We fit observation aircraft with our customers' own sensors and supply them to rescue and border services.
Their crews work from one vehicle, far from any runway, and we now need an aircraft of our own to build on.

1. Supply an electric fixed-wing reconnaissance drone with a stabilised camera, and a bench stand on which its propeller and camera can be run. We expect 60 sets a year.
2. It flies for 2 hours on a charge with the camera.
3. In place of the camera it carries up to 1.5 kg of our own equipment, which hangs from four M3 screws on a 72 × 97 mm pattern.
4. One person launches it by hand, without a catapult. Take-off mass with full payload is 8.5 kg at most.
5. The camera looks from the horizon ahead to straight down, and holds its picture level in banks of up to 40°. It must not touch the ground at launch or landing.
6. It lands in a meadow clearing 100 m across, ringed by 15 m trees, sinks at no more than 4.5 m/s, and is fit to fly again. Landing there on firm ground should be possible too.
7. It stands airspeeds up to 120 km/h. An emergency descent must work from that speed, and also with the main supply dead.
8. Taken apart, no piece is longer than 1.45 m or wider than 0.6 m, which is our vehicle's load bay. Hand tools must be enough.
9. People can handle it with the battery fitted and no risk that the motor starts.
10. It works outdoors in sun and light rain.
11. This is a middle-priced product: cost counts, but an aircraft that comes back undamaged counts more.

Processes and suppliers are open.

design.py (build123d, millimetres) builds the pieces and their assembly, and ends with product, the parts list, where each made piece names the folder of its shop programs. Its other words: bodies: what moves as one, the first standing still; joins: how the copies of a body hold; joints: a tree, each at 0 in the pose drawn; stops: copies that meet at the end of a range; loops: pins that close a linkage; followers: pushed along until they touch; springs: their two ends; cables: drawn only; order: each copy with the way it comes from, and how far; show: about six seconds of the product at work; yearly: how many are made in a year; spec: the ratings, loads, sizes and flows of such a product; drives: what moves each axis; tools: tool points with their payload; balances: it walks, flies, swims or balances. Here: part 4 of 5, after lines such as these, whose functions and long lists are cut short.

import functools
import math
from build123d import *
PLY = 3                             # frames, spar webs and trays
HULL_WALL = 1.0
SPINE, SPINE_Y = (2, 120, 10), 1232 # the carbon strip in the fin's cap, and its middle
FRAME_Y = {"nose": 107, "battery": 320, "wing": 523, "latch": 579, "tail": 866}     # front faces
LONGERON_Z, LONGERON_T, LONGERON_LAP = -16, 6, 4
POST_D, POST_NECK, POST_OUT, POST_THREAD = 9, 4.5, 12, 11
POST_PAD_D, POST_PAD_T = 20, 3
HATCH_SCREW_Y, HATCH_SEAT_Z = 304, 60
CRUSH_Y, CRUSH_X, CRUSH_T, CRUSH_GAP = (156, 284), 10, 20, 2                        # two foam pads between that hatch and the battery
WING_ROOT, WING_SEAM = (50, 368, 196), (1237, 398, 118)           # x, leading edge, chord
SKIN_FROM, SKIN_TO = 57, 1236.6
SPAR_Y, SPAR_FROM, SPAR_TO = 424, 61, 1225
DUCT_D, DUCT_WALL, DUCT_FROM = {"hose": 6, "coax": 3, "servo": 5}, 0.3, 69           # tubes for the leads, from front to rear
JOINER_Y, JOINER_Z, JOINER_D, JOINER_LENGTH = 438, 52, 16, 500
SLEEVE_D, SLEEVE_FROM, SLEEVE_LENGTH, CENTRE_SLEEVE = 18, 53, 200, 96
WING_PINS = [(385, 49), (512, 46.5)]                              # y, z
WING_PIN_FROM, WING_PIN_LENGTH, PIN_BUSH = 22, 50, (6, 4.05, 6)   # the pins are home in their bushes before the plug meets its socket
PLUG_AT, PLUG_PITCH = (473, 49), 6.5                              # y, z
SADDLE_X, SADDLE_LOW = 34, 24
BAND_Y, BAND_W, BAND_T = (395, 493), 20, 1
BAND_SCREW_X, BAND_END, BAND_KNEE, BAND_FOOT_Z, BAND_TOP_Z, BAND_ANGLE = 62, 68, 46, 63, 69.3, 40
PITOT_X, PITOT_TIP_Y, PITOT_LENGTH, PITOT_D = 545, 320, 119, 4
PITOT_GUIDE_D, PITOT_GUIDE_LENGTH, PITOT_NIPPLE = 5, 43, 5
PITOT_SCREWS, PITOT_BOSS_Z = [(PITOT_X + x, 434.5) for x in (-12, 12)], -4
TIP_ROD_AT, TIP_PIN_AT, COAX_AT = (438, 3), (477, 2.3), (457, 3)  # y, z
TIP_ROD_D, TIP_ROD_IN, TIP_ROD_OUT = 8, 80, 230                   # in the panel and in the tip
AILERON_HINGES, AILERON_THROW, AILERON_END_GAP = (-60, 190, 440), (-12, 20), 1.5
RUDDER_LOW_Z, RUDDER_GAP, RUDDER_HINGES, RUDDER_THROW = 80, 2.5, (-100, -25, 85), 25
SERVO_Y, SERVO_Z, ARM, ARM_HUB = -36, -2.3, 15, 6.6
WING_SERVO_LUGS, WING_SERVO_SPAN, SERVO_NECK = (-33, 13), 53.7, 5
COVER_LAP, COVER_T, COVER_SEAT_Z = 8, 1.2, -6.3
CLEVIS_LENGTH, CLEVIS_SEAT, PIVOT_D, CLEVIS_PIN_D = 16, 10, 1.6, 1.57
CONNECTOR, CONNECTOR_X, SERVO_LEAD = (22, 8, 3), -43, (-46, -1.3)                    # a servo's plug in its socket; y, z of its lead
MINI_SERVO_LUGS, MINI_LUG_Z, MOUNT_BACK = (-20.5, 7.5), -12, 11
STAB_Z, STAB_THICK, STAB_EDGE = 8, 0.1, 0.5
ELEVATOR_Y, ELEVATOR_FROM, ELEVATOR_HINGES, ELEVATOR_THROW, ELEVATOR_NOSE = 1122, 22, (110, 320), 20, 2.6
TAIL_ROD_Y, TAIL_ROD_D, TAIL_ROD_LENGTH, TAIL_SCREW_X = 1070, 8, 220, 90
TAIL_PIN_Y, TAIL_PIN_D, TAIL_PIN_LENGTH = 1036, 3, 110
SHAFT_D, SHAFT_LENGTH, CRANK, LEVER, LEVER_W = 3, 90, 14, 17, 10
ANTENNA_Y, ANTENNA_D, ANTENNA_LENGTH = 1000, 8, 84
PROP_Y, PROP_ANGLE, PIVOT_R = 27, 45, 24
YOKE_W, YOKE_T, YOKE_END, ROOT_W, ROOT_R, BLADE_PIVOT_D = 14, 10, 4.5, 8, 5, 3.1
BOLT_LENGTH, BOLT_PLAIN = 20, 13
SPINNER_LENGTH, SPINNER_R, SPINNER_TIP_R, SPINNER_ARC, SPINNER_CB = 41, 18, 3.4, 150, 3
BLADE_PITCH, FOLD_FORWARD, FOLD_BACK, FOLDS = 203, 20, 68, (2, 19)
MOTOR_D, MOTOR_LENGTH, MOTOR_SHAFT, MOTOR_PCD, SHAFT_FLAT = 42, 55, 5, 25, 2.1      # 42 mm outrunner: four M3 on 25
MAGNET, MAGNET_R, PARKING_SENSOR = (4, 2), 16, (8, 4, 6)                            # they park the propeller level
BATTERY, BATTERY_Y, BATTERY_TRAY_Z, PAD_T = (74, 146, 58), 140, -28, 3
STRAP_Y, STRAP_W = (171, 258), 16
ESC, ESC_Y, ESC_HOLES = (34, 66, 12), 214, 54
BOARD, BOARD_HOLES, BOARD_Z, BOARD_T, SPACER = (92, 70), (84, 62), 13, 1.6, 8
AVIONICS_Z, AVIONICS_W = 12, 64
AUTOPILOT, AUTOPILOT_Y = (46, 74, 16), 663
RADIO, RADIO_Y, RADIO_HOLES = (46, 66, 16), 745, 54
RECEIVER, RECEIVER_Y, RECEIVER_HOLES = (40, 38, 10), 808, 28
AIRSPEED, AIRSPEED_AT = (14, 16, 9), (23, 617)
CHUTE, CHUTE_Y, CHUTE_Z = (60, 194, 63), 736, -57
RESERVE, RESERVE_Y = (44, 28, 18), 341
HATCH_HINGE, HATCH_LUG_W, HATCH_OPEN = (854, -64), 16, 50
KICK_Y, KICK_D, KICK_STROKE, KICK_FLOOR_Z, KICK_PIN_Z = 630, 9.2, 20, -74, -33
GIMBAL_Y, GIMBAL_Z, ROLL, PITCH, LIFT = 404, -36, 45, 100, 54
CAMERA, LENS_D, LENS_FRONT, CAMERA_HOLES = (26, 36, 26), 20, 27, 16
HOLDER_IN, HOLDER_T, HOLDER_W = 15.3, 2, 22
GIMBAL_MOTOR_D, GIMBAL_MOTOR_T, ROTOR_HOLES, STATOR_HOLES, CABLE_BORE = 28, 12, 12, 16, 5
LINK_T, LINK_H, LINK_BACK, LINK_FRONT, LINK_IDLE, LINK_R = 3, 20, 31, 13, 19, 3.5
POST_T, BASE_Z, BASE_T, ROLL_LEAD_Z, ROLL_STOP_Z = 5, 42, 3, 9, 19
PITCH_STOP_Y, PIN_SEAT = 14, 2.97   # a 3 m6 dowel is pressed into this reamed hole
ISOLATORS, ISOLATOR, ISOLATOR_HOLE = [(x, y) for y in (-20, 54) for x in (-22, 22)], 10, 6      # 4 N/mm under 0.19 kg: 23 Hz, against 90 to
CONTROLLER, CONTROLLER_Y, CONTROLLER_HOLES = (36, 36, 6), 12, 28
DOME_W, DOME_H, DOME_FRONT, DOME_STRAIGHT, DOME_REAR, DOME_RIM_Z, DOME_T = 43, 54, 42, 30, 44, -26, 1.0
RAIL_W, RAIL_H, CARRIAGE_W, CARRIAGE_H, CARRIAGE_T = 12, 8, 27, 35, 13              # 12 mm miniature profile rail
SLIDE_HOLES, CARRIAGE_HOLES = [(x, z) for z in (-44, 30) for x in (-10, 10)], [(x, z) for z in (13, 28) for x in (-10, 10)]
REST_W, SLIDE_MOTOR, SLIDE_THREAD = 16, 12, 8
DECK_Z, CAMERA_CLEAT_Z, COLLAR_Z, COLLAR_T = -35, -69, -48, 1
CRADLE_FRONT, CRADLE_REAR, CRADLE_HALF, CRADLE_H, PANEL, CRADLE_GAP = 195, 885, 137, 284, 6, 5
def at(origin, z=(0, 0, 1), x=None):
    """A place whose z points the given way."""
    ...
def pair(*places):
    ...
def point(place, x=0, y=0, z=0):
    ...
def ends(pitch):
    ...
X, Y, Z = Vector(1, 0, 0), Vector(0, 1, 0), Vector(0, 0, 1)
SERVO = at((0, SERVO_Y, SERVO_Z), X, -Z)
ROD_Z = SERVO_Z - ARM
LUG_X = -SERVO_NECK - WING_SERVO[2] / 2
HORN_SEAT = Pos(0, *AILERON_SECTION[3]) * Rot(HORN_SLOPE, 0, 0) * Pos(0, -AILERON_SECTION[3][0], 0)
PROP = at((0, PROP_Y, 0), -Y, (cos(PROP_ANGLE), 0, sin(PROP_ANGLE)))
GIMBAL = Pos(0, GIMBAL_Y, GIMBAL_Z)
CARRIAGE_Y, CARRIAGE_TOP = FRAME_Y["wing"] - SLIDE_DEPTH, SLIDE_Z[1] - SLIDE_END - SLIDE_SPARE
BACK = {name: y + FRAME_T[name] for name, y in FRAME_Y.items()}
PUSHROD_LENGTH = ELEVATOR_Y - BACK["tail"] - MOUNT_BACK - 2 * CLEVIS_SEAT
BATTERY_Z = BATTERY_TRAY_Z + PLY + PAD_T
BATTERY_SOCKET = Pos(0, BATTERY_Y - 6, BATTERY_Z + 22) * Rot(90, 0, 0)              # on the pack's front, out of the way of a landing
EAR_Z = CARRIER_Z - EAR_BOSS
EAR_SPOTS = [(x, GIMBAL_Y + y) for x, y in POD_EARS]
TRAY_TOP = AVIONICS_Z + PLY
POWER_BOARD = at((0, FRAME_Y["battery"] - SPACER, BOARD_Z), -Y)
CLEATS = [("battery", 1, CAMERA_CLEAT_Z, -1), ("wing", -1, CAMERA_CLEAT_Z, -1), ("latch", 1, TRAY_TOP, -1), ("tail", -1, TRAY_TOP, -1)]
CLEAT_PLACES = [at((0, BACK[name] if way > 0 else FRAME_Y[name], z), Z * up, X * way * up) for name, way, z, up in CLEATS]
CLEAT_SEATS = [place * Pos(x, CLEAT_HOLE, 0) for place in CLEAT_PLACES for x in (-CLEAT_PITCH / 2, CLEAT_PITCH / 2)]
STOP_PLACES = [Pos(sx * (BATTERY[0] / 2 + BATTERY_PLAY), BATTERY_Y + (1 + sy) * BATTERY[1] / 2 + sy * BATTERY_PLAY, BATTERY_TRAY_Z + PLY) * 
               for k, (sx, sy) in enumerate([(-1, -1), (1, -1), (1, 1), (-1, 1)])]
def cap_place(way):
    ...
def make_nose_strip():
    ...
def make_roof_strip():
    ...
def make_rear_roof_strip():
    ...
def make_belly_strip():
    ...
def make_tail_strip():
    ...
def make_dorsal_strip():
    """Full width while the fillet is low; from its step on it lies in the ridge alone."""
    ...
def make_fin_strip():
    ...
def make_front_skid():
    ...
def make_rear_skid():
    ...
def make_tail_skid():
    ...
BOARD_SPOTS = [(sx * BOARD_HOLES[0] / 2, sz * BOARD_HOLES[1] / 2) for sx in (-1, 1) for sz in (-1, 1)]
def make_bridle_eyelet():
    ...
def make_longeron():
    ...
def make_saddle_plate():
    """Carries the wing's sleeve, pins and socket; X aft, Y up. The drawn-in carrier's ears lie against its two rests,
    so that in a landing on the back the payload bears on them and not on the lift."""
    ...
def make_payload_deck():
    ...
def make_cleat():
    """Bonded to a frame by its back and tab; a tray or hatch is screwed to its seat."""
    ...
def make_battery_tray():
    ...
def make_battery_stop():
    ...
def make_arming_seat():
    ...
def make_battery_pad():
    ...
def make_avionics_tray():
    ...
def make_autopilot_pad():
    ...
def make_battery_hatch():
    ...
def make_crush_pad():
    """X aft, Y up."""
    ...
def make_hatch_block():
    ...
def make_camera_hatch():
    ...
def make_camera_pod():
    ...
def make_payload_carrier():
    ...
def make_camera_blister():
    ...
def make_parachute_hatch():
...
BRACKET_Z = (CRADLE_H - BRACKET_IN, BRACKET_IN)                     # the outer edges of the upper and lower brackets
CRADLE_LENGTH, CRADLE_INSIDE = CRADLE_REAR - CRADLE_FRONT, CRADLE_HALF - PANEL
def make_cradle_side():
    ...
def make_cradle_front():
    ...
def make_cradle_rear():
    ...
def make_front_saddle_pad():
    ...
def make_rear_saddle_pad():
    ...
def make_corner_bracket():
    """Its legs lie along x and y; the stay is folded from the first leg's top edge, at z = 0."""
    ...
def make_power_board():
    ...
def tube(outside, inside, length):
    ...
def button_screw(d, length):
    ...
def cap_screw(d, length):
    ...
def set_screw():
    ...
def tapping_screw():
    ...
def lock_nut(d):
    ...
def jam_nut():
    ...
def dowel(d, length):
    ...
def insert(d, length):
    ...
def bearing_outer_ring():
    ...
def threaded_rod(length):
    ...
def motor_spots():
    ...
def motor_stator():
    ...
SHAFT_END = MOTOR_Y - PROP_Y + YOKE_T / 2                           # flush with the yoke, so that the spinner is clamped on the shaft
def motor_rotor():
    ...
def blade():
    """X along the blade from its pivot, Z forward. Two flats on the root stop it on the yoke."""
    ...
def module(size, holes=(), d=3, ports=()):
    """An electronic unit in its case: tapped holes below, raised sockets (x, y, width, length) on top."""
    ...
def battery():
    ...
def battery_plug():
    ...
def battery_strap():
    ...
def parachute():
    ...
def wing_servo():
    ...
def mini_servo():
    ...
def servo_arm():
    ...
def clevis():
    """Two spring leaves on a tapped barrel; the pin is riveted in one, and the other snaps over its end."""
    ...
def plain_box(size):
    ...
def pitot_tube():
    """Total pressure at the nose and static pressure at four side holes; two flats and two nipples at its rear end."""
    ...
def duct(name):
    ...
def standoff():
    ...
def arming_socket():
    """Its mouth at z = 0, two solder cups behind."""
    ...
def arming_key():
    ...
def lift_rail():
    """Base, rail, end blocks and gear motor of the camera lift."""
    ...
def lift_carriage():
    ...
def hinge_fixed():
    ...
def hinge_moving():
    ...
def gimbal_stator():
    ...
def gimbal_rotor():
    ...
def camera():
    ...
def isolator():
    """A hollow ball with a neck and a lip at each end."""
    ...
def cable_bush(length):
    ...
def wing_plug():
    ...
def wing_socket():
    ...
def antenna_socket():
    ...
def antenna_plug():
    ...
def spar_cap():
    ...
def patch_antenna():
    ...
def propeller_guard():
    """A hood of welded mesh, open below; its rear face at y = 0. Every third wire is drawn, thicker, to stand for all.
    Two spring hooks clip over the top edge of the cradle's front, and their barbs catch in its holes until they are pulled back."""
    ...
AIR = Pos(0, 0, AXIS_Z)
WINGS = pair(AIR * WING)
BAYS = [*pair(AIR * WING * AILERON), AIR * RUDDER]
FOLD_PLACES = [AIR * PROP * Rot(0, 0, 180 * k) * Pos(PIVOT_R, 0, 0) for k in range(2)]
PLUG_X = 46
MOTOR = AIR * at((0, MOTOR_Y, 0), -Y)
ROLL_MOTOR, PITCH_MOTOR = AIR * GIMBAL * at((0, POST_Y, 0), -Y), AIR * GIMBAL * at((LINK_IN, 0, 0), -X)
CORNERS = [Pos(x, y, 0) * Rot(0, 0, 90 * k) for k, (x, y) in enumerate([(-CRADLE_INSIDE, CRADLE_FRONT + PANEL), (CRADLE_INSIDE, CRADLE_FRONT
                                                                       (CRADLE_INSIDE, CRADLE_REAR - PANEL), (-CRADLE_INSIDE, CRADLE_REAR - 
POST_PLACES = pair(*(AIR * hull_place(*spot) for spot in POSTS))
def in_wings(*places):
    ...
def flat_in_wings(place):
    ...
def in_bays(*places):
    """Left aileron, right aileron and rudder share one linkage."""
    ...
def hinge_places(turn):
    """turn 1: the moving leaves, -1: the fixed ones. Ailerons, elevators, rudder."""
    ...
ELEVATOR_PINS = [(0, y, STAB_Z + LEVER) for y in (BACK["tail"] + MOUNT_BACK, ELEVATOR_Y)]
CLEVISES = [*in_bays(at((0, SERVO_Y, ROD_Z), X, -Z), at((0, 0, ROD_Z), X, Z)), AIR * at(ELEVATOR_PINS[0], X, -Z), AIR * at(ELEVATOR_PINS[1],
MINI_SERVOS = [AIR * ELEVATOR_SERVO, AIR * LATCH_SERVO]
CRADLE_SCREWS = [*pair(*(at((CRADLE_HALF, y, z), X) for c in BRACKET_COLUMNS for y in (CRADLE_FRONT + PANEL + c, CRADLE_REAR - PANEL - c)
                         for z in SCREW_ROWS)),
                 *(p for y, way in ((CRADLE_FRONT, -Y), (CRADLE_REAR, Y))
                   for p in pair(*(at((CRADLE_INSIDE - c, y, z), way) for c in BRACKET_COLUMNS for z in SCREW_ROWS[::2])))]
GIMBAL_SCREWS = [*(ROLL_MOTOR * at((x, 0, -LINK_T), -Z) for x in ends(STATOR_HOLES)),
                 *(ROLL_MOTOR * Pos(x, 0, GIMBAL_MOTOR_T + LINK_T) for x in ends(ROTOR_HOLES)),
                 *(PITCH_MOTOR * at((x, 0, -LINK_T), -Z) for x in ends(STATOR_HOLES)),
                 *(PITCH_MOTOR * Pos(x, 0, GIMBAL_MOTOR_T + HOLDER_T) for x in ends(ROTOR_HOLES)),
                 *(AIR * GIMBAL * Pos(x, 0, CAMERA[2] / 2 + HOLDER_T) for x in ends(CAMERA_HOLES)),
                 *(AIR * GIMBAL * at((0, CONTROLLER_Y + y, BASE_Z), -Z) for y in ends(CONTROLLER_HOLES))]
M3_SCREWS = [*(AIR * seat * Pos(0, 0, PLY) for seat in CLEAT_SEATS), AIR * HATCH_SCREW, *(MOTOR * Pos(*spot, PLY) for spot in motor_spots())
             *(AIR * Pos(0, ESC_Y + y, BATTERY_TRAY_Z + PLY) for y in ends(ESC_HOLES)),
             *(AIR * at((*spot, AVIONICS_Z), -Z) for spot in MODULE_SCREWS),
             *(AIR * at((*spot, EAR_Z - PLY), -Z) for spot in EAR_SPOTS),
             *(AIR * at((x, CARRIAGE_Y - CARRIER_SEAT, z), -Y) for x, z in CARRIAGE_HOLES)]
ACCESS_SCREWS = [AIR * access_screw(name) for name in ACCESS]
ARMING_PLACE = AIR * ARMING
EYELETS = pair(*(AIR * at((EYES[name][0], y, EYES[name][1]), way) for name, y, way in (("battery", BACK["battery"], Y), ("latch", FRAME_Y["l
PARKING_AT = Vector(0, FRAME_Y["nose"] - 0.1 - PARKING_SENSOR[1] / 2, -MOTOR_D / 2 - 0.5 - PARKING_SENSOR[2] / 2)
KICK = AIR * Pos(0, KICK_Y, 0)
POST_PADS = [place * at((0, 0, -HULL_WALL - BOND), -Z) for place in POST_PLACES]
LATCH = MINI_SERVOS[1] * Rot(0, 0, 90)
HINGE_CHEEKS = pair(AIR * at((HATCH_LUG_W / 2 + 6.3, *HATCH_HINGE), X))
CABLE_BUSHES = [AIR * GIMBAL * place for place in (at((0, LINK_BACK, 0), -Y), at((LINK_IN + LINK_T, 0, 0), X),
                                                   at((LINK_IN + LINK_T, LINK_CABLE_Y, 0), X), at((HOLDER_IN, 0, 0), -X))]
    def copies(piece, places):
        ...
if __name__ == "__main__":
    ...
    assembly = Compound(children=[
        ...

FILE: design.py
        *copies(make_bridle_eyelet(), EYELETS),  # Bridle eyelet
        *copies(make_saddle_plate(), [AIR * Location(Plane.YZ.offset(x)) for x in (SADDLE_X, -SADDLE_X - PLY)]),  # Saddle plate
        AIR * Pos(0, 0, DECK_Z) * make_payload_deck(),  # Payload deck-1
        *copies(make_longeron(), [AIR * Pos(0, 0, LONGERON_Z), AIR * Pos(0, 0, LONGERON_Z + LONGERON_T) * Rot(0, 180, 0)]),  # Longeron
        AIR * make_nose_strip(),  # Nose strip-1
        AIR * make_roof_strip(),  # Roof strip-1
        AIR * make_rear_roof_strip(),  # Rear roof strip-1
        AIR * make_dorsal_strip(),  # Dorsal strip-1
        AIR * make_fin_strip(),  # Fin strip-1
        AIR * make_belly_strip(),  # Belly strip-1
        AIR * make_tail_strip(),  # Tail strip-1
        AIR * make_front_skid(),  # Front skid-1
        AIR * make_rear_skid(),  # Rear skid-1
        AIR * make_tail_skid(),  # Tail skid-1
        AIR * make_elevator_servo_cover(),  # Elevator servo cover-1
        AIR * make_elevator_lever_cover(),  # Elevator lever cover-1
        *copies(make_cover_tab(), [place * Pos(0, 0, -HULL_WALL - 0.1) for place in ACCESS_SCREWS]),  # Cover tab
        *copies(tapping_screw(), [*ACCESS_SCREWS, *(WINGS[0] * at((*spot, PITOT_SEAT_Z), -Z) for spot in PITOT_SCREWS)]),  # Cover screw
        *copies(make_cleat(), [AIR * place for place in CLEAT_PLACES]),  # Cleat
        AIR * make_hatch_block(),  # Hatch block-1
        AIR * make_hatch_hinge(),  # Hatch hinge-1
        AIR * make_tail_block(),  # Tail block-1
        AIR * make_fin_frame(),  # Fin frame-1
        AIR * FIN_SPINE * plain_box(SPINE),  # Fin spine-1
        AIR * make_battery_hatch(),  # Battery hatch-1
        *copies(make_crush_pad(), [AIR * Location(Plane.YZ.offset(x)) for x in (CRUSH_X, -CRUSH_X - CRUSH_T)]),  # Crush pad
        AIR * make_camera_hatch(),  # Camera hatch-1
        AIR * Pos(0, GIMBAL_Y, DOME_RIM_Z + 2) * make_camera_blister(),  # Camera blister-1
        AIR * make_parachute_hatch(),  # Parachute hatch-1
        AIR * make_hatch_guide(),  # Hatch guide-1
        KICK * make_kick_plunger(),  # Kick plunger-1
        KICK * Pos(0, 0, KICK_FLOOR_Z) * make_kick_spring(),  # Kick spring-1
        KICK * at((-6, 0, KICK_PIN_Z), X) * dowel(2, 12),  # Kick pin-1
        HINGE_CHEEKS[0] * cap_screw(3, 35),  # Hinge screw-1
        *copies(make_strap_post(), [place * Pos(0, 0, 0.05) for place in POST_PLACES]),  # Strap post
        *copies(make_post_pad(), POST_PADS),  # Post pad
        *copies(tube(9, 4.3, 0.8), [place * Pos(0, 0, POST_PAD_T) for place in POST_PADS]),  # Washer M4
        *copies(lock_nut(4), [place * Pos(0, 0, POST_PAD_T + 0.8) for place in POST_PADS]),  # Lock nut M4
        AIR * Pos(0, CHUTE_Y, CHUTE_Z) * parachute(),  # Parachute-1

        AIR * at((-CENTRE_SLEEVE / 2, JOINER_Y, JOINER_Z), X) * tube(SLEEVE_D, JOINER_D, CENTRE_SLEEVE),  # Centre sleeve-1
        AIR * at((-JOINER_LENGTH / 2, JOINER_Y, JOINER_Z), X) * tube(JOINER_D - 0.1, 11, JOINER_LENGTH),  # Wing joiner-1
        *copies(tube(SLEEVE_D, JOINER_D, SLEEVE_LENGTH), pair(AIR * at((SLEEVE_FROM + 2, JOINER_Y, JOINER_Z), X))),  # Wing sleeve
        *copies(make_sleeve_plug(), pair(AIR * at((JOINER_LENGTH / 2, JOINER_Y, JOINER_Z), X))),  # Sleeve plug
        WINGS[0] * make_left_upper_wing_skin(),  # Left upper wing skin-1
        WINGS[0] * make_left_lower_wing_skin(),  # Left lower wing skin-1
        WINGS[1] * make_right_upper_wing_skin(),  # Right upper wing skin-1
        WINGS[1] * make_right_lower_wing_skin(),  # Right lower wing skin-1
        *copies(make_spar_web(), flat_in_wings(Location(Plane.XZ.offset(-SPAR_Y)))),  # Spar web
        *copies(spar_cap(), in_wings(cap_place(-1), cap_place(1))),  # Spar cap
        WINGS[0] * wing_core(1),  # Left wing core-1
        WINGS[1] * wing_core(-1),  # Right wing core-1
        WINGS[0] * seam_tape(1),  # Left seam tape-1
        WINGS[1] * seam_tape(-1),  # Right seam tape-1
        WINGS[0] * edge_guard(1),  # Left edge guard-1
        WINGS[1] * edge_guard(-1),  # Right edge guard-1
        WINGS[0] * make_left_root_rib(),  # Left root rib-1
        WINGS[1] * make_right_root_rib(),  # Right root rib-1
        WINGS[0] * make_left_end_rib(),  # Left end rib-1
        WINGS[1] * make_right_end_rib(),  # Right end rib-1
        *copies(dowel(4, WING_PIN_LENGTH), pair(*(AIR * at((WING_PIN_FROM, *spot), X) for spot in WING_PINS))),  # Wing pin
        *copies(tube(*PIN_BUSH), pair(*(AIR * at((SADDLE_X + (PLY - PIN_BUSH[2]) / 2, *spot), X) for spot in WING_PINS))),  # Pin bush
        *copies(wing_plug(), [AIR * Pos(s * PLUG_X, *PLUG_AT) * Rot(0, 0, 90 - 90 * s) for s in (1, -1)]),  # Wing plug
        *copies(wing_socket(), [AIR * Pos(s * PLUG_X, *PLUG_AT) * Rot(0, 0, 90 - 90 * s) for s in (1, -1)]),  # Wing socket
        *copies(make_wing_band(), [AIR * Pos(0, y, 0) for y in BAND_Y]),  # Wing band
        *copies(insert(5, 8), pair(*(AIR * Pos(BAND_SCREW_X, y, BAND_FOOT_Z) for y in BAND_Y))),  # Insert M5
        *copies(button_screw(5, 8), pair(*(AIR * Pos(BAND_SCREW_X, y, BAND_FOOT_Z + BAND_T) for y in BAND_Y))),  # Band screw
        WINGS[0] * at((PITOT_X, PITOT_TIP_Y, 0), Y) * pitot_tube(),  # Pitot tube-1
        WINGS[0] * at((PITOT_X, SPAR_Y + PLY / 2, 0), -Y) * tube(PITOT_GUIDE_D, PITOT_D + 0.1, PITOT_GUIDE_LENGTH),  # Pitot guide-1
        WINGS[0] * make_pitot_box(),  # Pitot box-1
        WINGS[0] * make_pitot_cover(),  # Pitot cover-1
        WINGS[0] * duct_place("hose") * duct("hose"),  # Hose duct-1
        *copies(duct("servo"), in_wings(duct_place("servo"))),  # Servo duct
        *copies(duct("coax"), in_wings(duct_place("coax"))),  # Coax duct
        *copies(duct("outer coax"), in_wings(duct_place("outer coax"))),  # Outer coax duct
        WINGS[0] * make_left_wing_tip(),  # Left wing tip-1
        WINGS[1] * make_right_wing_tip(),  # Right wing tip-1
        *copies(dowel(TIP_ROD_D, TIP_ROD_IN + TIP_ROD_OUT), in_wings(at((WING_SEAM[0] - TIP_ROD_IN, *TIP_ROD_AT), X))),  # Tip joiner
        *copies(make_tip_pin(), flat_in_wings(Pos(WING_SEAM[0], *TIP_PIN_AT))),  # Tip pin
        *copies(antenna_socket(), in_wings(at((SKIN_TO, *COAX_AT), X))),  # Antenna socket
        *copies(antenna_plug(), in_wings(at((WING_SEAM[0], *COAX_AT), X))),  # Antenna plug
        *copies(patch_antenna(), in_wings(PATCH_PLACE)),  # Patch antenna
        *copies(button_screw(2.5, 6), [*in_wings(TIP_SCREW), *pair(AIR * TAIL_SCREW)]),  # Joiner screw

        BAYS[0] * make_left_aileron(),  # Left aileron-1
        BAYS[1] * make_right_aileron(),  # Right aileron-1
        *copies(make_aileron_spar(), pair(BAYS[0] * Pos(SUB_SPAR_MIDDLE, 0, 0))),  # Aileron spar
        AIR * make_rudder(),  # Rudder-1
        *copies(hinge_fixed(), hinge_places(-1)),  # Hinge fork
        *copies(hinge_moving(), hinge_places(1)),  # Hinge eye
        *copies(make_horn(), BAYS),  # Horn
        BAYS[0] * make_left_servo_frame(),  # Left servo frame-1
        BAYS[1] * make_right_servo_frame(),  # Right servo frame-1
        BAYS[0] * make_left_servo_cover(),  # Left servo cover-1
        BAYS[1] * make_right_servo_cover(),  # Right servo cover-1
        BAYS[2] * make_rudder_servo_cover(),  # Rudder servo cover-1
        *copies(wing_servo(), in_bays(SERVO)),  # Wing servo
        *copies(servo_arm(), in_bays(SERVO * Rot(0, 0, -90))),  # Wing servo arm
        *copies(make_servo_mount(), MINI_SERVOS),  # Servo mount
        *copies(mini_servo(), MINI_SERVOS),  # Mini servo
        *copies(servo_arm(), [MINI_SERVOS[0] * Rot(0, 0, 180), LATCH]),  # Mini servo arm
        LATCH * make_latch(),  # Latch-1
        *copies(tapping_screw(), [*in_bays(*(at((LUG_X, SERVO_Y + y, COVER_SEAT_Z), -Z) for y in WING_SERVO_LUGS)),
                                  *(servo * Pos(0, y, MINI_LUG_Z + 2) for servo in MINI_SERVOS for y in MINI_SERVO_LUGS)]),  # Servo screw
        *copies(clevis(), CLEVISES),  # Clevis
        *copies(jam_nut(), [place * at((0, CLEVIS_LENGTH, 0), Y) for place in (*CLEVISES[:3], CLEVISES[6])]),  # Jam nut
        *copies(plain_box(CONNECTOR), in_bays(Pos(CONNECTOR_X, *SERVO_LEAD))),  # Servo connector
        *copies(threaded_rod(-SERVO_Y - 2 * CLEVIS_SEAT), in_bays(at((0, -CLEVIS_SEAT, ROD_Z), Y))),  # Short pushrod, thread lock
        AIR * at(Vector(ELEVATOR_PINS[1]) - Y * CLEVIS_SEAT, Y) * threaded_rod(PUSHROD_LENGTH),  # Long pushrod, thread lock-1
        AIR * at(Vector(ELEVATOR_PINS[0]) + Y * 2 * CLEVIS_SEAT, Y) * tube(4, 2.6, PUSHROD_LENGTH - 2 * CLEVIS_SEAT),  # Pushrod sleeve-1

        AIR * make_left_tailplane(),  # Left tailplane-1
        AIR * make_right_tailplane(),  # Right tailplane-1
        AIR * make_left_elevator(),  # Left elevator-1
        AIR * make_right_elevator(),  # Right elevator-1
        AIR * Pos(0, TAIL_ROD_Y, STAB_Z) * make_tail_joiner(),  # Tail joiner-1
        AIR * at((-TAIL_PIN_LENGTH / 2, TAIL_PIN_Y, STAB_Z), X) * dowel(TAIL_PIN_D, TAIL_PIN_LENGTH),  # Tail pin-1
        *copies(make_elevator_shaft(), [AIR * ELEVATOR * Pos(0, y, 0) for y in (0, CRANK)]),  # Elevator shaft
        AIR * ELEVATOR * make_elevator_lever(),  # Elevator lever-1

        MOTOR * motor_stator(),  # Motor stator-1
        MOTOR * motor_rotor(),  # Motor rotor-1
        *copies(dowel(*MAGNET), [MOTOR * Rot(0, 0, PROP_ANGLE) * at((0, y, -MOTOR_LENGTH), -Z) for y in ends(2 * MAGNET_R)]),  # Parking magnet
        AIR * Pos(PARKING_AT) * plain_box(PARKING_SENSOR),  # Parking sensor-1
        AIR * PROP * make_yoke(),  # Yoke-1
        AIR * PROP * make_spinner(),  # Spinner-1
        AIR * PROP * Pos(0, 0, SPINNER_TIP - SPINNER_CB) * cap_screw(2.5, 25),  # Spinner screw, thread lock-1
        *copies(set_screw(), [AIR * PROP * at((0, SHAFT_FLAT + 4, 0), Y), AIR * PROP * at((0, -MOTOR_SHAFT / 2 - 4, 0), -Y)]),  # Set screw, thread lock
        *copies(blade(), [place * Rot(0, -fold, 0) for place, fold in zip(FOLD_PLACES, FOLDS)]),  # Propeller blade
        *copies(cap_screw(3, BOLT_LENGTH), [place * at((0, YOKE_W / 2, 0), Y) for place in FOLD_PLACES]),  # Pivot screw
        *copies(lock_nut(3), [*(place * at((0, -YOKE_W / 2, 0), -Y) for place in FOLD_PLACES),
                              *(AIR * POWER_BOARD * at((*spot, -SPACER - PLY), -Z) for spot in BOARD_SPOTS), HINGE_CHEEKS[1]]),  # Lock nut M3

        AIR * Pos(0, 0, BATTERY_TRAY_Z) * make_battery_tray(),  # Battery tray-1
        *copies(make_battery_stop(), [AIR * place for place in STOP_PLACES]),  # Battery stop
        *copies(make_battery_pad(), [AIR * Pos(0, y, BATTERY_TRAY_Z + PLY) for y in STRAP_Y]),  # Battery pad
        AIR * make_arming_seat(),  # Arming seat-1
        ARMING_PLACE * arming_socket(),  # Arming socket-1
        ARMING_PLACE * arming_key(),  # Arming key-1
        AIR * Pos(0, BATTERY_Y, BATTERY_Z) * battery(),  # Battery-1
        AIR * BATTERY_SOCKET * battery_plug(),  # Battery plug-1
        *copies(battery_strap(), [AIR * Pos(0, y, BATTERY_TRAY_Z) for y in STRAP_Y]),  # Battery strap
        AIR * at((0, ESC_Y, BATTERY_TRAY_Z), -Z) * module(ESC, ends(ESC_HOLES)),  # Motor controller-1
        AIR * POWER_BOARD * make_power_board(),  # Power board-1
        *copies(standoff(), [AIR * POWER_BOARD * Pos(*spot, -SPACER) for spot in BOARD_SPOTS]),  # Board spacer
        *copies(button_screw(3, 6), [AIR * POWER_BOARD * Pos(*spot, BOARD_T) for spot in BOARD_SPOTS]),  # Board screw
        AIR * Pos(0, RESERVE_Y, DECK_Z + PLY) * module(RESERVE, ports=[(0, y, 36, 5) for y in (-7, 7)]),  # Reserve supply-1
        AIR * Pos(0, 0, AVIONICS_Z) * make_avionics_tray(),  # Avionics tray-1
        AIR * Pos(0, AUTOPILOT_Y, TRAY_TOP) * make_autopilot_pad(),  # Autopilot pad-1
        AIR * Pos(0, AUTOPILOT_Y, TRAY_TOP + PAD_T) * module(AUTOPILOT, ports=[(0, y, 41, 6) for y in (-27, -12, 27)]),  # Autopilot-1
        AIR * Pos(0, RADIO_Y, TRAY_TOP) * module(RADIO, ends(RADIO_HOLES), ports=[(0, -20, 36, 6), (0, 20, 6, 6)]),  # Radio-1
        AIR * Pos(0, RECEIVER_Y, TRAY_TOP) * module(RECEIVER, ends(RECEIVER_HOLES), ports=[(0, 0, 32, 6)]),  # Navigation receiver-1
        AIR * Pos(*AIRSPEED_AT, TRAY_TOP) * module(AIRSPEED, ports=[(0, 4, 8, 4), (0, -4, 7, 3.2)]),  # Airspeed sensor-1
        AIR * Pos(0, ANTENNA_Y, RUDDER_LOW_Z - 8) * dowel(ANTENNA_D, ANTENNA_LENGTH),  # Radio antenna-1
        *copies(insert(3, 6), [*(AIR * seat for seat in CLEAT_SEATS), AIR * Pos(0, HATCH_SCREW_Y, HATCH_SEAT_Z),
                               *(AIR * at((*spot, EAR_Z), -Z) for spot in EAR_SPOTS)]),  # Insert M3
        *copies(button_screw(3, 8), M3_SCREWS),  # Screw M3, thread lock

        AIR * lift_rail(),  # Lift rail-1
        AIR * lift_carriage(),  # Lift carriage-1
        *copies(button_screw(3, 12), [AIR * at((x, BACK["wing"], z), Y) for x, z in SLIDE_HOLES]),  # Lift screw, thread lock
        AIR * make_payload_carrier(),  # Payload carrier-1
        AIR * make_camera_pod(),  # Camera pod-1
        *copies(isolator(), [AIR * GIMBAL * Pos(*spot, BASE_Z + BASE_T) for spot in ISOLATORS]),  # Isolator
        AIR * GIMBAL * make_gimbal_base(),  # Gimbal base-1
        AIR * GIMBAL * Pos(0, CONTROLLER_Y, BASE_Z + BASE_T) * module(CONTROLLER, ends(CONTROLLER_HOLES), 2.5, [(0, 0, 28, 5)]),  # Gimbal controller-1
        *copies(gimbal_stator(), [ROLL_MOTOR, PITCH_MOTOR]),  # Gimbal stator
        *copies(gimbal_rotor(), [ROLL_MOTOR, PITCH_MOTOR]),  # Gimbal rotor
        AIR * GIMBAL * make_gimbal_link(),  # Gimbal link-1
        AIR * GIMBAL * make_camera_holder(),  # Camera holder-1
        AIR * GIMBAL * camera(),  # Camera-1
        AIR * GIMBAL * at((-LINK_IDLE, 0, 0), -X) * bearing_outer_ring(),  # Bearing outer ring-1
        AIR * GIMBAL * at((-LINK_IDLE, 0, 0), -X) * tube(4.3, 3, 3),  # Bearing inner ring-1
        AIR * GIMBAL * at((-HOLDER_IN, 0, 0), -X) * dowel(3, 8),  # Pitch axle-1
        AIR * GIMBAL * at((-LINK_IDLE - LINK_T, PITCH_STOP_Y, 0), X) * dowel(3, 8),  # Pitch stop pin-1
        *copies(cable_bush(LINK_T), CABLE_BUSHES[:3]),  # Cable bush
        CABLE_BUSHES[3] * cable_bush(HOLDER_T),  # Short cable bush-1
        *copies(button_screw(2.5, 6), GIMBAL_SCREWS),  # Gimbal screw, thread lock

        *copies(make_cradle_side(), [Pos(x, (CRADLE_FRONT + CRADLE_REAR) / 2, 0) * Location(Plane.YZ) for x in (CRADLE_INSIDE, -CRADLE_HALF)]),  # Cradle side
        at((0, CRADLE_FRONT + PANEL, 0), -Y) * make_cradle_front(),  # Cradle front-1
        at((0, CRADLE_REAR, 0), -Y) * make_cradle_rear(),  # Cradle rear-1
        at((0, CRADLE_FRONT + PANEL, 0), -Y) * make_front_saddle_pad(),  # Front saddle pad-1
        at((0, CRADLE_REAR, 0), -Y) * make_rear_saddle_pad(),  # Rear saddle pad-1
        *copies(make_corner_bracket(), [corner * level for level in (Pos(0, 0, BRACKET_Z[0]), at((0, 0, BRACKET_Z[1]), -Z, Y))
                                        for corner in CORNERS]),  # Corner bracket
        *copies(button_screw(4, 10), CRADLE_SCREWS),  # Cradle screw
        Pos(0, CRADLE_FRONT - 0.05, 0) * propeller_guard(),  # Propeller guard-1
    ])


# ================================================================ product
GREY, CRADLE_GREY = "#c3cedb paint", "#a9b1be paint"
ALUMINIUM = "aluminium 6061-T6"


def made(material, finish, *names):
    return {name: {"folder": name.lower().replace(" ", "_"), "material": material, "finish": finish} for name in names}


def bought(what, finish, material, grams, *threads):
    return {"bought": what, "finish": finish, "material": material, "grams": grams, **({"threads": list(threads)} if threads else {})}


def thread(d, start, way, length, male=False):
    return {"male": male, "d": d, "pitch": {2.5: 0.45, 3: 0.5, 4: 0.7}[d], "from": list(start), "to": list(Vector(start) + way * length)}


def tapped(pitch, d=3, depth=6):
    return [thread(d, (0, y, 0), Z, depth) for y in ends(pitch)]


def named(piece, *numbers):
    return [f"{piece}-{n}" for n in numbers or (1,)]


def one(piece, number=1):
    return f"{piece}-{number}"


def spot(place, x=0, y=0, z=0):
    return [round(v, 3) for v in point(place, x, y, z)]


def way(place, direction):
    return [round(v, 5) for v in point(place, *direction) - place.position]


# The screws of hatches, bands and joiners are undone in the field: their lock is a nylon patch on the thread
M3, GIMBAL_SCREW, LIFT_SCREW = "Screw M3, thread lock", "Gimbal screw, thread lock", "Lift screw, thread lock"
SHORT_ROD, LONG_ROD = "Short pushrod, thread lock", "Long pushrod, thread lock"
OUTRUNNER = "brushless outrunner motor 4255, 400 rpm/V, 1000 W, 45 A, sensorless, 5 mm shaft with flat and tapped end"
WING_SERVO_NAME = "wing servo 10 mm, 6 V 1 A, metal gears 250:1, potentiometer, 0.6 N m stall"
MINI_SERVO_NAME = "mini servo 12 mm, 4.8 to 6 V 1.2 A, metal gears 300:1, potentiometer, 0.9 N m stall at 6 V"
GIMBAL_MOTOR = "brushless gimbal motor 2206, 12 V 0.6 A, hollow shaft, magnetic encoder"
HINGE = "pinned hinge point 2.5 x 24, nylon"
SLIDE = ("self-locking lead screw slide on a 12 mm profile rail, 55 mm stroke, pushes 90 N and holds 400 N, "
         "with 6 V 1.2 A gear motor, potentiometer and servo input")
STRIPS = [f"{name} strip" for name in ("Nose", "Roof", "Rear roof", "Dorsal", "Fin", "Belly", "Tail")]
CARBON, NYLON = ("black plastic", "carbon fibre"), ("white plastic", "PA6")
SIDES = {1: "Left", 2: "Right"}

pieces = {
    **made("PC", GREY, "Left fuselage half", "Right fuselage half", "Left upper wing skin", "Left lower wing skin", "Right upper wing skin",
           "Right lower wing skin"),
    **made("PC", "clear", "Camera blister"),
    **made("phenolic laminate", "#5a4a2c plastic", "Firewall"),
    **made("plywood", "plywood", "Nose frame", "Battery frame", "Wing frame", "Latch frame", "Tail frame", "Saddle plate", "Payload deck",
           "Longeron", "Battery tray", "Avionics tray", "Spar web", "Anchor doubler"),
    **made("plywood", CRADLE_GREY, "Cradle side", "Cradle front", "Cradle rear"),
    **made("spruce", GREY, "Left aileron", "Right aileron"),
    **made("spruce", "spruce", "Aileron spar"),
    **made("PA12", GREY, "Battery hatch", "Camera hatch", "Parachute hatch", "Fin frame", "Rudder", "Front skid", "Rear skid", "Tail skid",
           "Elevator servo cover", "Elevator lever cover", "Pitot cover",
           *(f"{side} {name}" for side in SIDES.values() for name in ("root rib", "wing tip", "tailplane", "elevator", "servo cover"))),
    **made("PA12", "#9fabb8 paint", "Rudder servo cover"),
    **made("PA12", "dark grey plastic", "Cleat", "Hatch block", "Hatch hinge", "Tail block", "Servo mount", "Horn", "Elevator lever", "Gimbal base",
           "Latch", "Post pad", "Battery stop", "Cover tab", "Hatch guide", "Kick plunger", "Payload carrier", "Camera pod", *STRIPS,
           "Bridle eyelet", "Arming seat", "Pitot box",
           *(f"{side} {name}" for side in SIDES.values() for name in ("end rib", "servo frame"))),
    **made("foam", "black foam", "Battery pad", "Autopilot pad", "Sleeve plug", "Crush pad"),
    **made("rubber EPDM", "black rubber", "Front saddle pad", "Rear saddle pad"),
    **made(ALUMINIUM, "aluminium", "Spinner", "Yoke", "Tail joiner", "Tip pin"),
    **made(ALUMINIUM, "black anodised aluminium", "Gimbal link", "Strap post"),
    **made("aluminium 5052-H32", "#77737a paint", "Wing band"),
    **made("aluminium 5052-H32", "black anodised aluminium", "Camera holder"),
    **made("aluminium 5052-H32", "aluminium", "Corner bracket"),
    **made("stainless steel 304", "stainless steel", "Elevator shaft", "Kick spring"),
    **made("FR4", "green plastic", "Power board"),
    **{name: {"bought": size} for name, size in {
        "Hinge screw": "ISO4762 M3x35", "Wing pin": "ISO2338 4x50", "Kick pin": "ISO2338 2x12", LIFT_SCREW: "ISO7380 M3x12",
        "Pitch axle": "ISO2338 3x8", "Pitch stop pin": "ISO2338 3x8",
        "Washer M4": "ISO7089 M4", "Lock nut M4": "ISO10511 M4", "Lock nut M3": "ISO10511 M3", "Insert M3": "INSERT M3x6", "Insert M5": "INSERT M5x8",
        "Band screw": "ISO7380 M5x8", "Joiner screw": "ISO7380 M2.5x6", GIMBAL_SCREW: "ISO7380 M2.5x6", M3: "ISO7380 M3x8",
        "Board screw": "ISO7380 M3x6", "Cover screw": "TAPPING 2.2x9.5", "Jam nut": "ISO4032 M2.5",
        "Cradle screw": "ISO7380 M4x10", "Servo screw": "TAPPING 2.2x9.5", "Spinner screw, thread lock": "ISO4762 M2.5x25",
        "Set screw, thread lock": "ISO4026 M3x4", SHORT_ROD: "ROD M2.5x16", LONG_ROD: f"ROD M2.5x{PUSHROD_LENGTH}",
        "Bearing outer ring": "BEARING 683", "Bearing inner ring": "BEARING 683"}.items()},
    "Centre sleeve": bought("carbon tube 18 x 16, 96 long", *CARBON, 8),
    "Wing sleeve": bought("carbon tube 18 x 16, 200 long", *CARBON, 17),
    "Wing joiner": bought("ground carbon tube 16 x 11, 500 long", *CARBON, 80),
    "Spar cap": bought("pultruded carbon strip 8 x 2, 1164 long", *CARBON, 29),
    "Tip joiner": bought("pultruded carbon rod 8, 310 long", *CARBON, 24),
    "Fin spine": bought("pultruded carbon strip 10 x 2, 120 long", GREY, CARBON[1], 3.7),

    **{f"{name.capitalize()} duct": bought(f"nylon tube {d} x {d - 2 * DUCT_WALL:.1f}, {duct_length(name):.0f} long", *NYLON,
                                           round(math.pi * (d - DUCT_WALL) * DUCT_WALL * duct_length(name) * 0.00113, 1))
       for name, (d, *_) in DUCTS.items()},
    "Tail pin": bought("carbon rod 3, 110 long", *CARBON, 1.2),
    "Pushrod sleeve": bought("carbon tube 4 x 2.6, 202 long", *CARBON, 2.3),
    "Hinge fork": bought(HINGE, *NYLON, 0.1),
    "Hinge eye": bought(HINGE, *NYLON, 0.1),
    "Clevis": {**bought("spring clevis M2.5 with its own 1.57 pin", "brass", "spring steel", 1.3, thread(2.5, (0, CLEVIS_LENGTH, 0), -Y, 7)),
               "flexible": True},
    # A blade pulls with 960 N at 8,550 rpm, which bends the plain shank with 640 MPa
    "Pivot screw": bought("blade bolt M3 x 20, class 12.9, with a plain shank of 13", "blackened steel", "steel", 1.4,
                          thread(3, (0, 0, -BOLT_LENGTH), Z, BOLT_LENGTH - BOLT_PLAIN, True)),
    "Board spacer": bought("hexagon standoff M3 x 8, male and female", "brass", "brass", 1.8, thread(3, (0, 0, 0), -Z, 8, True),
                           thread(3, (0, 0, SPACER), -Z, 6)),
    "Pin bush": bought("plain bush 4 x 6 x 6", "brass", "brass", 0.8),
    "Pitot tube": bought("pitot-static tube 4 x 119 with two flats and two nipples", "aluminium", "aluminium", 4),
    "Pitot guide": bought("aluminium tube 5 x 4.1, 43 long", "aluminium", "aluminium", 0.7),
    **{f"{side} wing core": bought("two-part rigid polyurethane foam, 40 kg/m3", "yellow foam", "foam", 72) for side in SIDES.values()},
    **{f"{side} seam tape": {**bought("glass tape 20 wide, wetted with epoxy", "white fabric", "glass fibre", 8), "flexible": True}
       for side in SIDES.values()},
    **{f"{side} edge guard": {**bought("polyurethane protection tape 70 wide", "#9fabb8 plastic", "TPU", 0.9), "flexible": True}
       for side in SIDES.values()},
    "Cable bush": bought("cable bush for a 5 mm hole, 3 long", "black rubber", "rubber", 0.1),
    "Short cable bush": bought("cable bush for a 5 mm hole, 2 long", "black rubber", "rubber", 0.1),
    "Isolator": bought("hollow silicone damper ball 12 x 10, 1 N/mm", "black rubber", "silicone", 0.8),
    "Lift rail": bought(SLIDE, "aluminium", "aluminium", 110, *(thread(3, (x, FRAME_Y["wing"], z), -Y, SLIDE_THREAD) for x, z in SLIDE_HOLES)),
    "Lift carriage": bought(SLIDE, "aluminium", "aluminium", 36, *(thread(3, (x, CARRIAGE_Y, z), Y, 5) for x, z in CARRIAGE_HOLES)),
    "Motor stator": bought(OUTRUNNER, "black anodised aluminium", "steel", 160, *(thread(3, (*s, 0), -Z, 6) for s in motor_spots())),
    "Motor rotor": bought(OUTRUNNER, "steel", "steel", 110, thread(2.5, (0, 0, SHAFT_END), -Z, 7)),
    "Parking magnet": bought("neodymium magnet 4 x 2", "nickel", "steel", 0.2),
    "Parking sensor": bought("Hall switch 5 V, potted, with its lead", "black plastic", "PA6-GF30", 1),
    "Propeller blade": bought("folding propeller blade 15 x 8, carbon, 8 mm root", *CARBON, 14),
    "Wing servo": bought(WING_SERVO_NAME, "black plastic", "PA6-GF30", 21),
    "Wing servo arm": bought(WING_SERVO_NAME, "black plastic", "PA6-GF30", 2),
    "Mini servo": bought(MINI_SERVO_NAME, "black plastic", "PA6-GF30", 22),
    "Mini servo arm": bought(MINI_SERVO_NAME, "black plastic", "PA6-GF30", 2),
    "Gimbal stator": bought(GIMBAL_MOTOR, "black anodised aluminium", "aluminium", 17, *(thread(2.5, (x, 0, 0), Z, 4.6) for x in ends(STATOR_HOLES))),
    "Gimbal rotor": bought(GIMBAL_MOTOR, "black anodised aluminium", "aluminium", 13,
                           *(thread(2.5, (x, 0, GIMBAL_MOTOR_T), -Z, 4.6) for x in ends(ROTOR_HOLES))),
    "Camera": bought("block camera 12 V 3 W with lens and inertial sensor", "black plastic", "aluminium", 60,
                     *(thread(2.5, (x, 0, CAMERA[2] / 2), -Z, 5) for x in ends(CAMERA_HOLES))),
    "Gimbal controller": bought("two-axis brushless gimbal controller 12 V 2 A", "black plastic", "PA6-GF30", 14, *tapped(CONTROLLER_HOLES, 2.5, 5)),
    "Battery": bought("lithium-ion battery 6S3P of 21700 cells for 45 A each, 21.6 V 15 Ah, 324 Wh, with 60 A fuse, protection and thermistor",
                      "#2d6cb5 plastic", "PVC", 1500),
    "Arming socket": bought("XT90 socket 90 A", "yellow plastic", "PA6", 9),
    "Arming key": bought("XT90-S anti-spark loop key 90 A", "red plastic", "PA6", 11),
    "Servo connector": bought("three-pin servo plug and socket 3 A", "black plastic", "PA6", 1),
    "Battery plug": bought("XT90-S anti-spark plug 90 A", "yellow plastic", "PA6", 14),
    "Battery strap": {**bought("hook-and-loop strap 16 x 400", "black fabric", "fabric", 5), "flexible": True},
    "Motor controller": bought("brushless speed controller 80 A 6S with brake and propeller parking by a Hall switch", "red anodised aluminium",
                               "aluminium", 70, *tapped(ESC_HOLES)),
    "Reserve supply": bought("supercapacitor hold-up module 5 V 3 A, 2 x 25 F, with charger, boost converter and two fused outputs", "black plastic",
                             "ABS", 30),
    "Autopilot": bought("autopilot 5 V 3 W with inertial unit, barometer and servo rail", "black plastic", "ABS", 60),
    "Radio": bought("command and video radio 12 V 8 W", "aluminium", "aluminium", 85, *tapped(RADIO_HOLES)),
    "Navigation receiver": bought("two-antenna satellite receiver 5 V 1 W with compass", "black plastic", "PA6-GF30", 25, *tapped(RECEIVER_HOLES)),
    "Airspeed sensor": bought("air data sensor 5 V, differential and static pressure", "black plastic", "ABS", 5),
    "Radio antenna": bought("sleeve dipole antenna, SMA, 50 ohms", "black plastic", "ABS", 8),
    "Patch antenna": bought("ceramic patch antenna 30 x 30, 50 ohms", "black plastic", "ceramic", 11),
    "Wing plug": bought("keyed combination plug, three pins 5 A, one coaxial and two air contacts", "green plastic", "PA6", 4),
    "Wing socket": bought("keyed combination socket, three pins 5 A, one coaxial and two air contacts", "green plastic", "PA6", 4),
    "Antenna socket": bought("push-on coaxial socket, 50 ohms", "brass", "brass", 1),
    "Antenna plug": bought("push-on coaxial plug, 50 ohms", "brass", "brass", 2),
    "Propeller guard": bought("hood of zinc-plated welded steel mesh 25 x 2, 628 x 596 x 301, open below, with two spring hooks", "steel", "steel", 2400),
    "Parachute": bought("toroidal parachute 3.5 m2 of 23 g/m2 cloth, drag coefficient 2.2, with slider, packed in its deployment bag",
                        "orange fabric", "fabric", 270),
}
for name in ("Cradle screw", "Band screw", "Joiner screw", "Spinner screw, thread lock", M3):
    pieces[name]["finish"] = "stainless steel"
pieces["Strap post"]["threads"] = [thread(4, (0, 0, -POST_THREAD), Z, POST_THREAD, True)]

# The three linkages of one kind: name, surface, its hinges, servo seat, cover, throw
LINKAGES = [("left aileron", "Left aileron", (1, 3, 5), "Left servo frame", "Left servo cover", AILERON_THROW),
            ("right aileron", "Right aileron", (2, 4, 6), "Right servo frame", "Right servo cover", AILERON_THROW),
            ("rudder", "Rudder", (11, 12, 13), "Fin frame", "Rudder servo cover", (-RUDDER_THROW, RUDDER_THROW))]

bodies = {
    "airframe": named("Left fuselage half"),
    "propeller": [*named("Motor rotor"), *named("Yoke"), *named("Spinner"), *named("Spinner screw, thread lock"),
                  *named("Set screw, thread lock", 1, 2), *named("Parking magnet", 1, 2),
                  *named("Pivot screw", 1, 2), *named("Lock nut M3", 1, 2)],
    "upper blade": named("Propeller blade", 1),
    "lower blade": named("Propeller blade", 2),
    "elevator": [*named("Left elevator"), *named("Right elevator"), *named("Elevator shaft", 1, 2), *named("Elevator lever"),
                 *named("Hinge eye", 7, 8, 9, 10)],
    "elevator servo arm": named("Mini servo arm", 1),
    "elevator rod": [*named(LONG_ROD), *named("Pushrod sleeve"), *named("Clevis", 7, 8), one("Jam nut", 4)],
    "latch": [*named("Mini servo arm", 2), *named("Latch")],
    "parachute hatch": [*named("Parachute hatch"), *named("Parachute"), *named("Kick spring")],
    "kick plunger": [*named("Kick plunger"), *named("Kick pin")],
    "camera carrier": [*named("Lift carriage"), *named("Payload carrier"), *named("Camera pod"), *named("Camera blister"), *named("Isolator", 1, 2, 3, 4),
                       *named("Insert M3", 10, 11, 12, 13), *named(M3, *range(20, 28)), *named("Gimbal base"),
                       *named("Gimbal controller"), *named("Gimbal stator", 1), *named(GIMBAL_SCREW, 1, 2, 11, 12)],
    "camera link": [*named("Gimbal rotor", 1), *named("Gimbal link"), *named("Gimbal stator", 2), *named("Bearing outer ring"),
                    *named("Pitch stop pin"), *named("Cable bush", 1, 2, 3), *named(GIMBAL_SCREW, 3, 4, 5, 6)],
    "camera": [*named("Gimbal rotor", 2), *named("Camera holder"), *named("Camera"), *named("Bearing inner ring"), *named("Pitch axle"),
               *named("Short cable bush"),
               *named(GIMBAL_SCREW, 7, 8, 9, 10)],
}


def hinge(name, on, moves, place, axis, span=None, **words):
    return {"name": name, "type": "hinge", "on": on, "moves": moves, "at": spot(place), "axis": way(place, axis),
            **({"range": list(span)} if span else {}), **words}


def slide(name, on, moves, place, axis, span):
    return {**hinge(name, on, moves, place, axis, span), "type": "slide"}


joints = [
    hinge("propeller", "airframe", "propeller", AIR * PROP, Z),
    *(hinge(f"{name} fold", "propeller", name, place, -Y, (-FOLD_BACK - fold, FOLD_FORWARD - fold), holds_by="load")
      for name, place, fold in zip(("upper blade", "lower blade"), FOLD_PLACES, FOLDS)),              # turning throws them out, the wind folds them
    hinge("elevator", "airframe", "elevator", AIR * ELEVATOR, X, (-ELEVATOR_THROW, ELEVATOR_THROW)),
    hinge("elevator servo", "airframe", "elevator servo arm", MINI_SERVOS[0], Z),
    hinge("elevator rod", "elevator servo arm", "elevator rod", CLEVISES[6], Z),
    hinge("latch", "airframe", "latch", MINI_SERVOS[1], -Z, (0, 90)),
    # At the end of its swing the hatch comes off its pin and stays on its lanyard
    hinge("parachute hatch", "airframe", "parachute hatch", AIR * Pos(0, *HATCH_HINGE), X, (0, HATCH_OPEN), after={"latch": 90},
          holds_by=["Latch-1", "Parachute hatch-1"]),
    slide("kick plunger", "parachute hatch", "kick plunger", KICK * Pos(0, 0, KICK_SEAT_Z), Z, (-1, KICK_STROKE)),
    slide("camera lift", "airframe", "camera carrier", AIR * Pos(0, CARRIAGE_Y + 10, CARRIAGE_TOP - CARRIAGE_H / 2), -Z, (0, LIFT)),
    hinge("camera roll", "camera carrier", "camera link", AIR * GIMBAL * Pos(0, LINK_BACK + LINK_T + 6, 0), Y, (-ROLL, ROLL)),
    hinge("camera pitch", "camera link", "camera", AIR * GIMBAL, X, (0, PITCH)),
]
loops = [{"between": ["elevator rod", "elevator"], "at": spot(CLEVISES[7]), "axis": [1, 0, 0]}]
# Rated and peak torque of a surface: its servo's, times horn over arm
drives = [
    {"joint": "propeller", "by": ["Motor stator-1", "Motor rotor-1"], "rated": 0.9, "peak": 1.2, "speed": 51000},
    {"joint": "elevator", "by": ["Mini servo-1", "Mini servo arm-1"], "rated": 0.6, "peak": 1.0, "speed": 350},
    {"joint": "latch", "by": ["Mini servo-2", "Mini servo arm-2"], "rated": 0.42, "peak": 0.75, "speed": 330},      # on 5 V
    {"joint": "camera lift", "by": ["Lift rail-1", "Lift carriage-1"], "rated": 90, "peak": 135, "speed": 4},
    {"joint": "camera roll", "by": ["Gimbal stator-1", "Gimbal rotor-1"], "rated": 0.04, "peak": 0.055, "speed": 120},
    {"joint": "camera pitch", "by": ["Gimbal stator-2", "Gimbal rotor-2"], "rated": 0.04, "peak": 0.055, "speed": 120},
]
joins = []


def join(kind, first, *others):
    joins.extend([first, second, kind] for second in others)


for k, (name, surface, hinges, seat, cover, throw) in enumerate(LINKAGES, 1):
    bay = BAYS[k - 1]
    bodies[name] = [one(surface), one("Horn", k), *named("Hinge eye", *hinges)]
    bodies[f"{name} servo arm"] = named("Wing servo arm", k)
    bodies[f"{name} rod"] = [one(SHORT_ROD, k), *named("Clevis", k, k + 3), one("Jam nut", k)]
    joints += [hinge(name, "airframe", name, bay, X, throw),
               hinge(f"{name} servo", "airframe", f"{name} servo arm", bay * Pos(0, SERVO_Y, SERVO_Z), X),
               hinge(f"{name} rod", f"{name} servo arm", f"{name} rod", bay * Pos(0, SERVO_Y, ROD_Z), X)]
    loops.append({"between": [f"{name} rod", name], "at": spot(bay, z=ROD_Z), "axis": way(bay, X)})
    drives.append({"joint": name, "by": [one("Wing servo", k), one("Wing servo arm", k)], "rated": 0.41, "peak": 0.69, "speed": 380})
    join("glue", one(surface), one("Horn", k), *named("Hinge eye", *hinges))
    join("glue", one(SHORT_ROD, k), one("Clevis", k + 3))           # the front clevis unhooks and turns, to set the length; a nut locks it
    join("glue", one(seat), one("Servo connector", k))

FRAMES = [one(f"{name.capitalize()} frame") for name in FRAME_Y]
for half in ("Left fuselage half-1", "Right fuselage half-1"):
    join("glue", half, "Firewall-1", *FRAMES, "Payload deck-1", "Battery tray-1", "Tail block-1", "Fin frame-1", *map(one, STRIPS), "Front skid-1",
         "Rear skid-1", "Tail skid-1", "Anchor doubler-1", "Wing frame-2")
join("glue", "Wing frame-1", "Wing frame-2")
join("glue", "Left fuselage half-1", "Right fuselage half-1", *named("Cover tab", 1, 2))
join("glue", "Arming seat-1", "Battery tray-1", "Left fuselage half-1", "Arming socket-1")
join("press", "Arming socket-1", "Arming key-1")
for part in ("Saddle plate-1", "Saddle plate-2", "Payload deck-1"):
    join("glue", part, "Battery frame-1", "Wing frame-1")
for k, (name, *_) in enumerate(CLEATS, 1):
    join("glue", one("Cleat", k), one(f"{name.capitalize()} frame"))
    join("press", one("Cleat", k), *named("Insert M3", 2 * k - 1, 2 * k))
join("glue", "Battery frame-1", "Hatch block-1", "Anchor doubler-1", *named("Bridle eyelet", 1, 2))
join("glue", "Anchor doubler-1", *named("Bridle eyelet", 1, 2))
join("glue", "Battery hatch-1", *named("Crush pad", 1, 2))
join("glue", "Nose frame-1", "Parking sensor-1")
join("glue", "Motor rotor-1", *named("Parking magnet", 1, 2))
join("press", "Hatch block-1", "Insert M3-9")
join("glue", "Tail frame-1", "Hatch hinge-1", "Servo mount-1")
join("glue", "Latch frame-1", "Servo mount-2", "Hatch guide-1", *named("Bridle eyelet", 3, 4))
join("glue", "Kick plunger-1", "Kick pin-1")
join("glue", "Mini servo arm-2", "Latch-1")
join("glue", "Elevator lever-1", *named("Elevator shaft", 1, 2))
join("glue", "Payload deck-1", "Reserve supply-1")
join("glue", "Parachute hatch-1", "Parachute-1")
join("glue", "Camera pod-1", "Camera blister-1")
join("press", "Payload carrier-1", *named("Insert M3", 10, 11, 12, 13))
for mount in named("Isolator", 1, 2, 3, 4):
    join("snap", mount, "Payload carrier-1", "Gimbal base-1")
join("glue", "Fin frame-1", "Fin spine-1", "Radio antenna-1", *named("Hinge fork", 11, 12, 13))
join("glue", "Tail block-1", "Tail joiner-1", "Tail pin-1", "Fin frame-1")
join("glue", "Battery tray-1", "Nose frame-1", "Battery frame-1", *named("Battery stop", 1, 2, 3, 4), *named("Battery pad", 1, 2))
join("press", "Battery-1", "Battery plug-1")
for strap in named("Battery strap", 1, 2):
    join("tie", strap, "Battery-1", "Battery tray-1")
join("glue", "Avionics tray-1", "Autopilot pad-1", "Airspeed sensor-1")
join("glue", "Autopilot pad-1", "Autopilot-1")
join("glue", one(LONG_ROD), "Pushrod sleeve-1", "Clevis-8")
join("glue", "Gimbal link-1", "Bearing outer ring-1")
join("press", "Gimbal link-1", "Pitch stop pin-1", *named("Cable bush", 1, 2, 3))
join("press", "Camera holder-1", "Short cable bush-1")
join("press", "Pitch axle-1", "Camera holder-1", "Bearing inner ring-1")
join("glue", "Spar web-1", "Pitot guide-1")
join("glue", "Pitot box-1", "Spar web-1", "Left upper wing skin-1", "Left lower wing skin-1")
join("glue", "Hose duct-1", "Left root rib-1", "Left wing core-1")
join("snap", "Propeller guard-1", "Cradle front-1")
for end in ("Front", "Rear"):
    join("glue", f"Cradle {end.lower()}-1", f"{end} saddle pad-1")
    for side in SIDES.values():
        join("rests", f"{side} fuselage half-1", f"{end} saddle pad-1")
for k, side in SIDES.items():
    inside = [one("Aileron spar", k),
              *(one(f"{side} {name}") for name in ("root rib", "end rib", "servo frame", "wing core", "seam tape", "edge guard"))]
    join("glue", one(f"{side} lower wing skin"), one(f"{side} upper wing skin"), one("Spar cap", k), *inside)
    join("glue", one(f"{side} upper wing skin"), one("Spar cap", k + 2), *inside)
    join("glue", one("Spar web", k), *named("Spar cap", k, k + 2), *(one(f"{side} {name}") for name in ("root rib", "end rib", "wing core")))
    join("glue", one("Wing sleeve", k), one("Sleeve plug", k))
    join("glue", one(f"{side} root rib"), one("Wing sleeve", k), *named("Spar cap", k, k + 2), *named("Wing pin", k, k + 2), one("Wing plug", k))
    join("press", one(f"{side} root rib"), *named("Insert M5", k, k + 2))
    join("glue", one("Aileron spar", k), *named("Hinge fork", k, k + 2, k + 4))
    join("glue", one(f"{side} wing tip"), one("Tip joiner", k), one("Tip pin", k), one("Antenna plug", k), one("Patch antenna", k))
    join("glue", one(f"{side} end rib"), one("Antenna socket", k), one("Outer coax duct", k))
    join("glue", one(f"{side} root rib"), one("Servo duct", k), one("Coax duct", k))
    join("glue", one(f"{side} wing core"), *(one(f"{name} duct", k) for name in ("Servo", "Coax", "Outer coax")))
    join("glue", one(f"{side} fuselage half"), one("Saddle plate", k), one("Longeron", k), *named("Post pad", k, k + 2))
    join("glue", one("Longeron", k), *FRAMES[2:])
    join("glue", one("Saddle plate", k), "Centre sleeve-1", one("Wing socket", k), *named("Pin bush", k, k + 2))
    join("glue", one(f"{side} tailplane"), *named("Hinge fork", k + 6, k + 8))
    join("glue", one(f"{side} elevator"), *named("Hinge eye", k + 6, k + 8))


# ---------------------------------------------------------------- order of assembly
def put(names, direction=None, travel=30, place=Location()):
    step = {"put": [names] if isinstance(names, str) else names}
    return {**step, "from": way(place, direction), "travel": travel} if direction is not None else step


def group(name, steps, direction, travel, place=Location()):
    return [{"group": name, "steps": steps}, put(f"@{name}", direction, travel, place)]


def hinge_steps(numbers, into=-1):
    """Hinges go first into the fixed surface (-1) or into the moving one (1)."""
    return [put([one("Hinge fork", n), one("Hinge eye", n)], -Y, 16, hinge_places(into)[n - 1]) for n in numbers]


def pushrod_steps(name, rod_steps, numbers, direction, place):
    screwed = [put(one("Clevis", n), -Y, 10, CLEVISES[n - 1]) for n in numbers]
    return group(f"{name} pushrod", [*rod_steps, *screwed], direction, 25, place)


def linkage_steps(k):
    name, *_, cover, _ = LINKAGES[k - 1]
    bay = BAYS[k - 1]
    return [put(one("Horn", k), -Z, 8, bay * HORN_SEAT), put([one("Wing servo", k), one("Wing servo arm", k)], -Z, 30, bay),
            put(one(cover), -Z, 25, bay), put(named("Servo screw", k, k + 3), -Z, 15, bay),
            *pushrod_steps(name, [put(one(SHORT_ROD, k)), put(one("Jam nut", k), -Y, 12, bay)], (k, k + 3), -Z, bay)]


def wing_steps(k):
    side, panel, out = SIDES[k], WINGS[k - 1], X if k == 1 else -X
    tip = [put(one(f"{side} wing tip")), put([one("Tip joiner", k), one("Tip pin", k), one("Antenna plug", k)], -out, 240, panel),
           put(one("Patch antenna", k), Z, 8, in_wings(PATCH_PLACE)[k - 1])]
    spar = [put(one(f"{side} root rib")), put(named("Insert M5", k, k + 2), Z, 12), put([*named("Wing pin", k, k + 2), one("Wing plug", k)], -out, 35),
            put(one("Wing sleeve", k), -out, 230), put(one("Sleeve plug", k), out, 10), put(one("Spar web", k), Z, 30, panel),
            put(one(f"{side} end rib"), out, 85, panel), put(one("Spar cap", k), -Z, 10, panel), put(one("Spar cap", k + 2), Z, 10, panel)]
    tape, with_pitot = one(f"{side} seam tape"), k == 1
    if with_pitot:
        spar += [put("Hose duct-1", Z, 15, panel * duct_place("hose")), put("Pitot guide-1", -Y, 15, panel), put("Pitot box-1", Y, 30, panel),
                 put(tape, -Y, 30, panel)]
    spar += [put(one(f"{name.capitalize()} duct", k), Z * outward, 15, in_wings(duct_place(name))[k - 1])
             for name, outward in (("coax", 1), ("servo", 1), ("outer coax", -1))]
    probe = [put("Pitot tube-1", -Y, 80, panel), put("Pitot cover-1", -Z, 20, panel), put(named("Cover screw", 3, 4), -Z, 12, panel)]
    seat = [put(one(f"{side} servo frame")), put(one("Servo connector", k), -out, 20, BAYS[k - 1])]
    steps = [put(one(f"{side} lower wing skin")), *group(f"{side.lower()} spar", spar, Z, 30, panel), *[put(tape, Z, 25, panel)] * (not with_pitot),
             put(one("Aileron spar", k), Z, 25, panel), *group(f"{side.lower()} servo frame", seat, Z, 25, panel),
             put(one(f"{side} upper wing skin"), Z, 30, panel), {"put": [one(f"{side} wing core")], "in_place": "poured"},
             put(one(f"{side} edge guard"), -Y, 90, panel), *probe * with_pitot, *hinge_steps((k, k + 2, k + 4)),
             put(one(f"{side} aileron"), Y, 60, hinge_places(1)[k - 1]), *linkage_steps(k),
             put(one("Antenna socket", k), out, 14, panel), *group(f"{side.lower()} tip", tip, out, 90, panel), put(one("Joiner screw", k), -Z, 12, panel)]
    return group(f"{side.lower()} wing", steps, out, 220)


def tail_steps(k):
    side, out = SIDES[k], X if k == 1 else -X
    steps = [put(one(f"{side} tailplane")), *hinge_steps((k + 6, k + 8)), put(one(f"{side} elevator"), Y, 20)]
    return [*group(f"{side.lower()} tailplane", steps, out, 130), put(one("Joiner screw", k + 2), -Z, 12)]


def cleat_steps(*numbers):
    return [step for n in numbers for step in (put(one("Cleat", n), Y, 10, CLEAT_PLACES[n - 1]),
                                               put(named("Insert M3", 2 * n - 1, 2 * n), Z, 8, CLEAT_PLACES[n - 1]))]


def mini_servo_steps(k):
    servo = MINI_SERVOS[k - 1]
    return [put(one("Servo mount", k), Y, 20), put([one("Mini servo", k), one("Mini servo arm", k)], Y, 30),
            put(named("Servo screw", 2 * k + 5, 2 * k + 6), Z, 12, servo)]


def post_steps(*numbers):
    return [put(one(name, n), direction, 14, POST_PLACES[n - 1]) for n in numbers
            for name, direction in (("Strap post", Z), ("Post pad", -Z), ("Washer M4", -Z), ("Lock nut M4", -Z))]
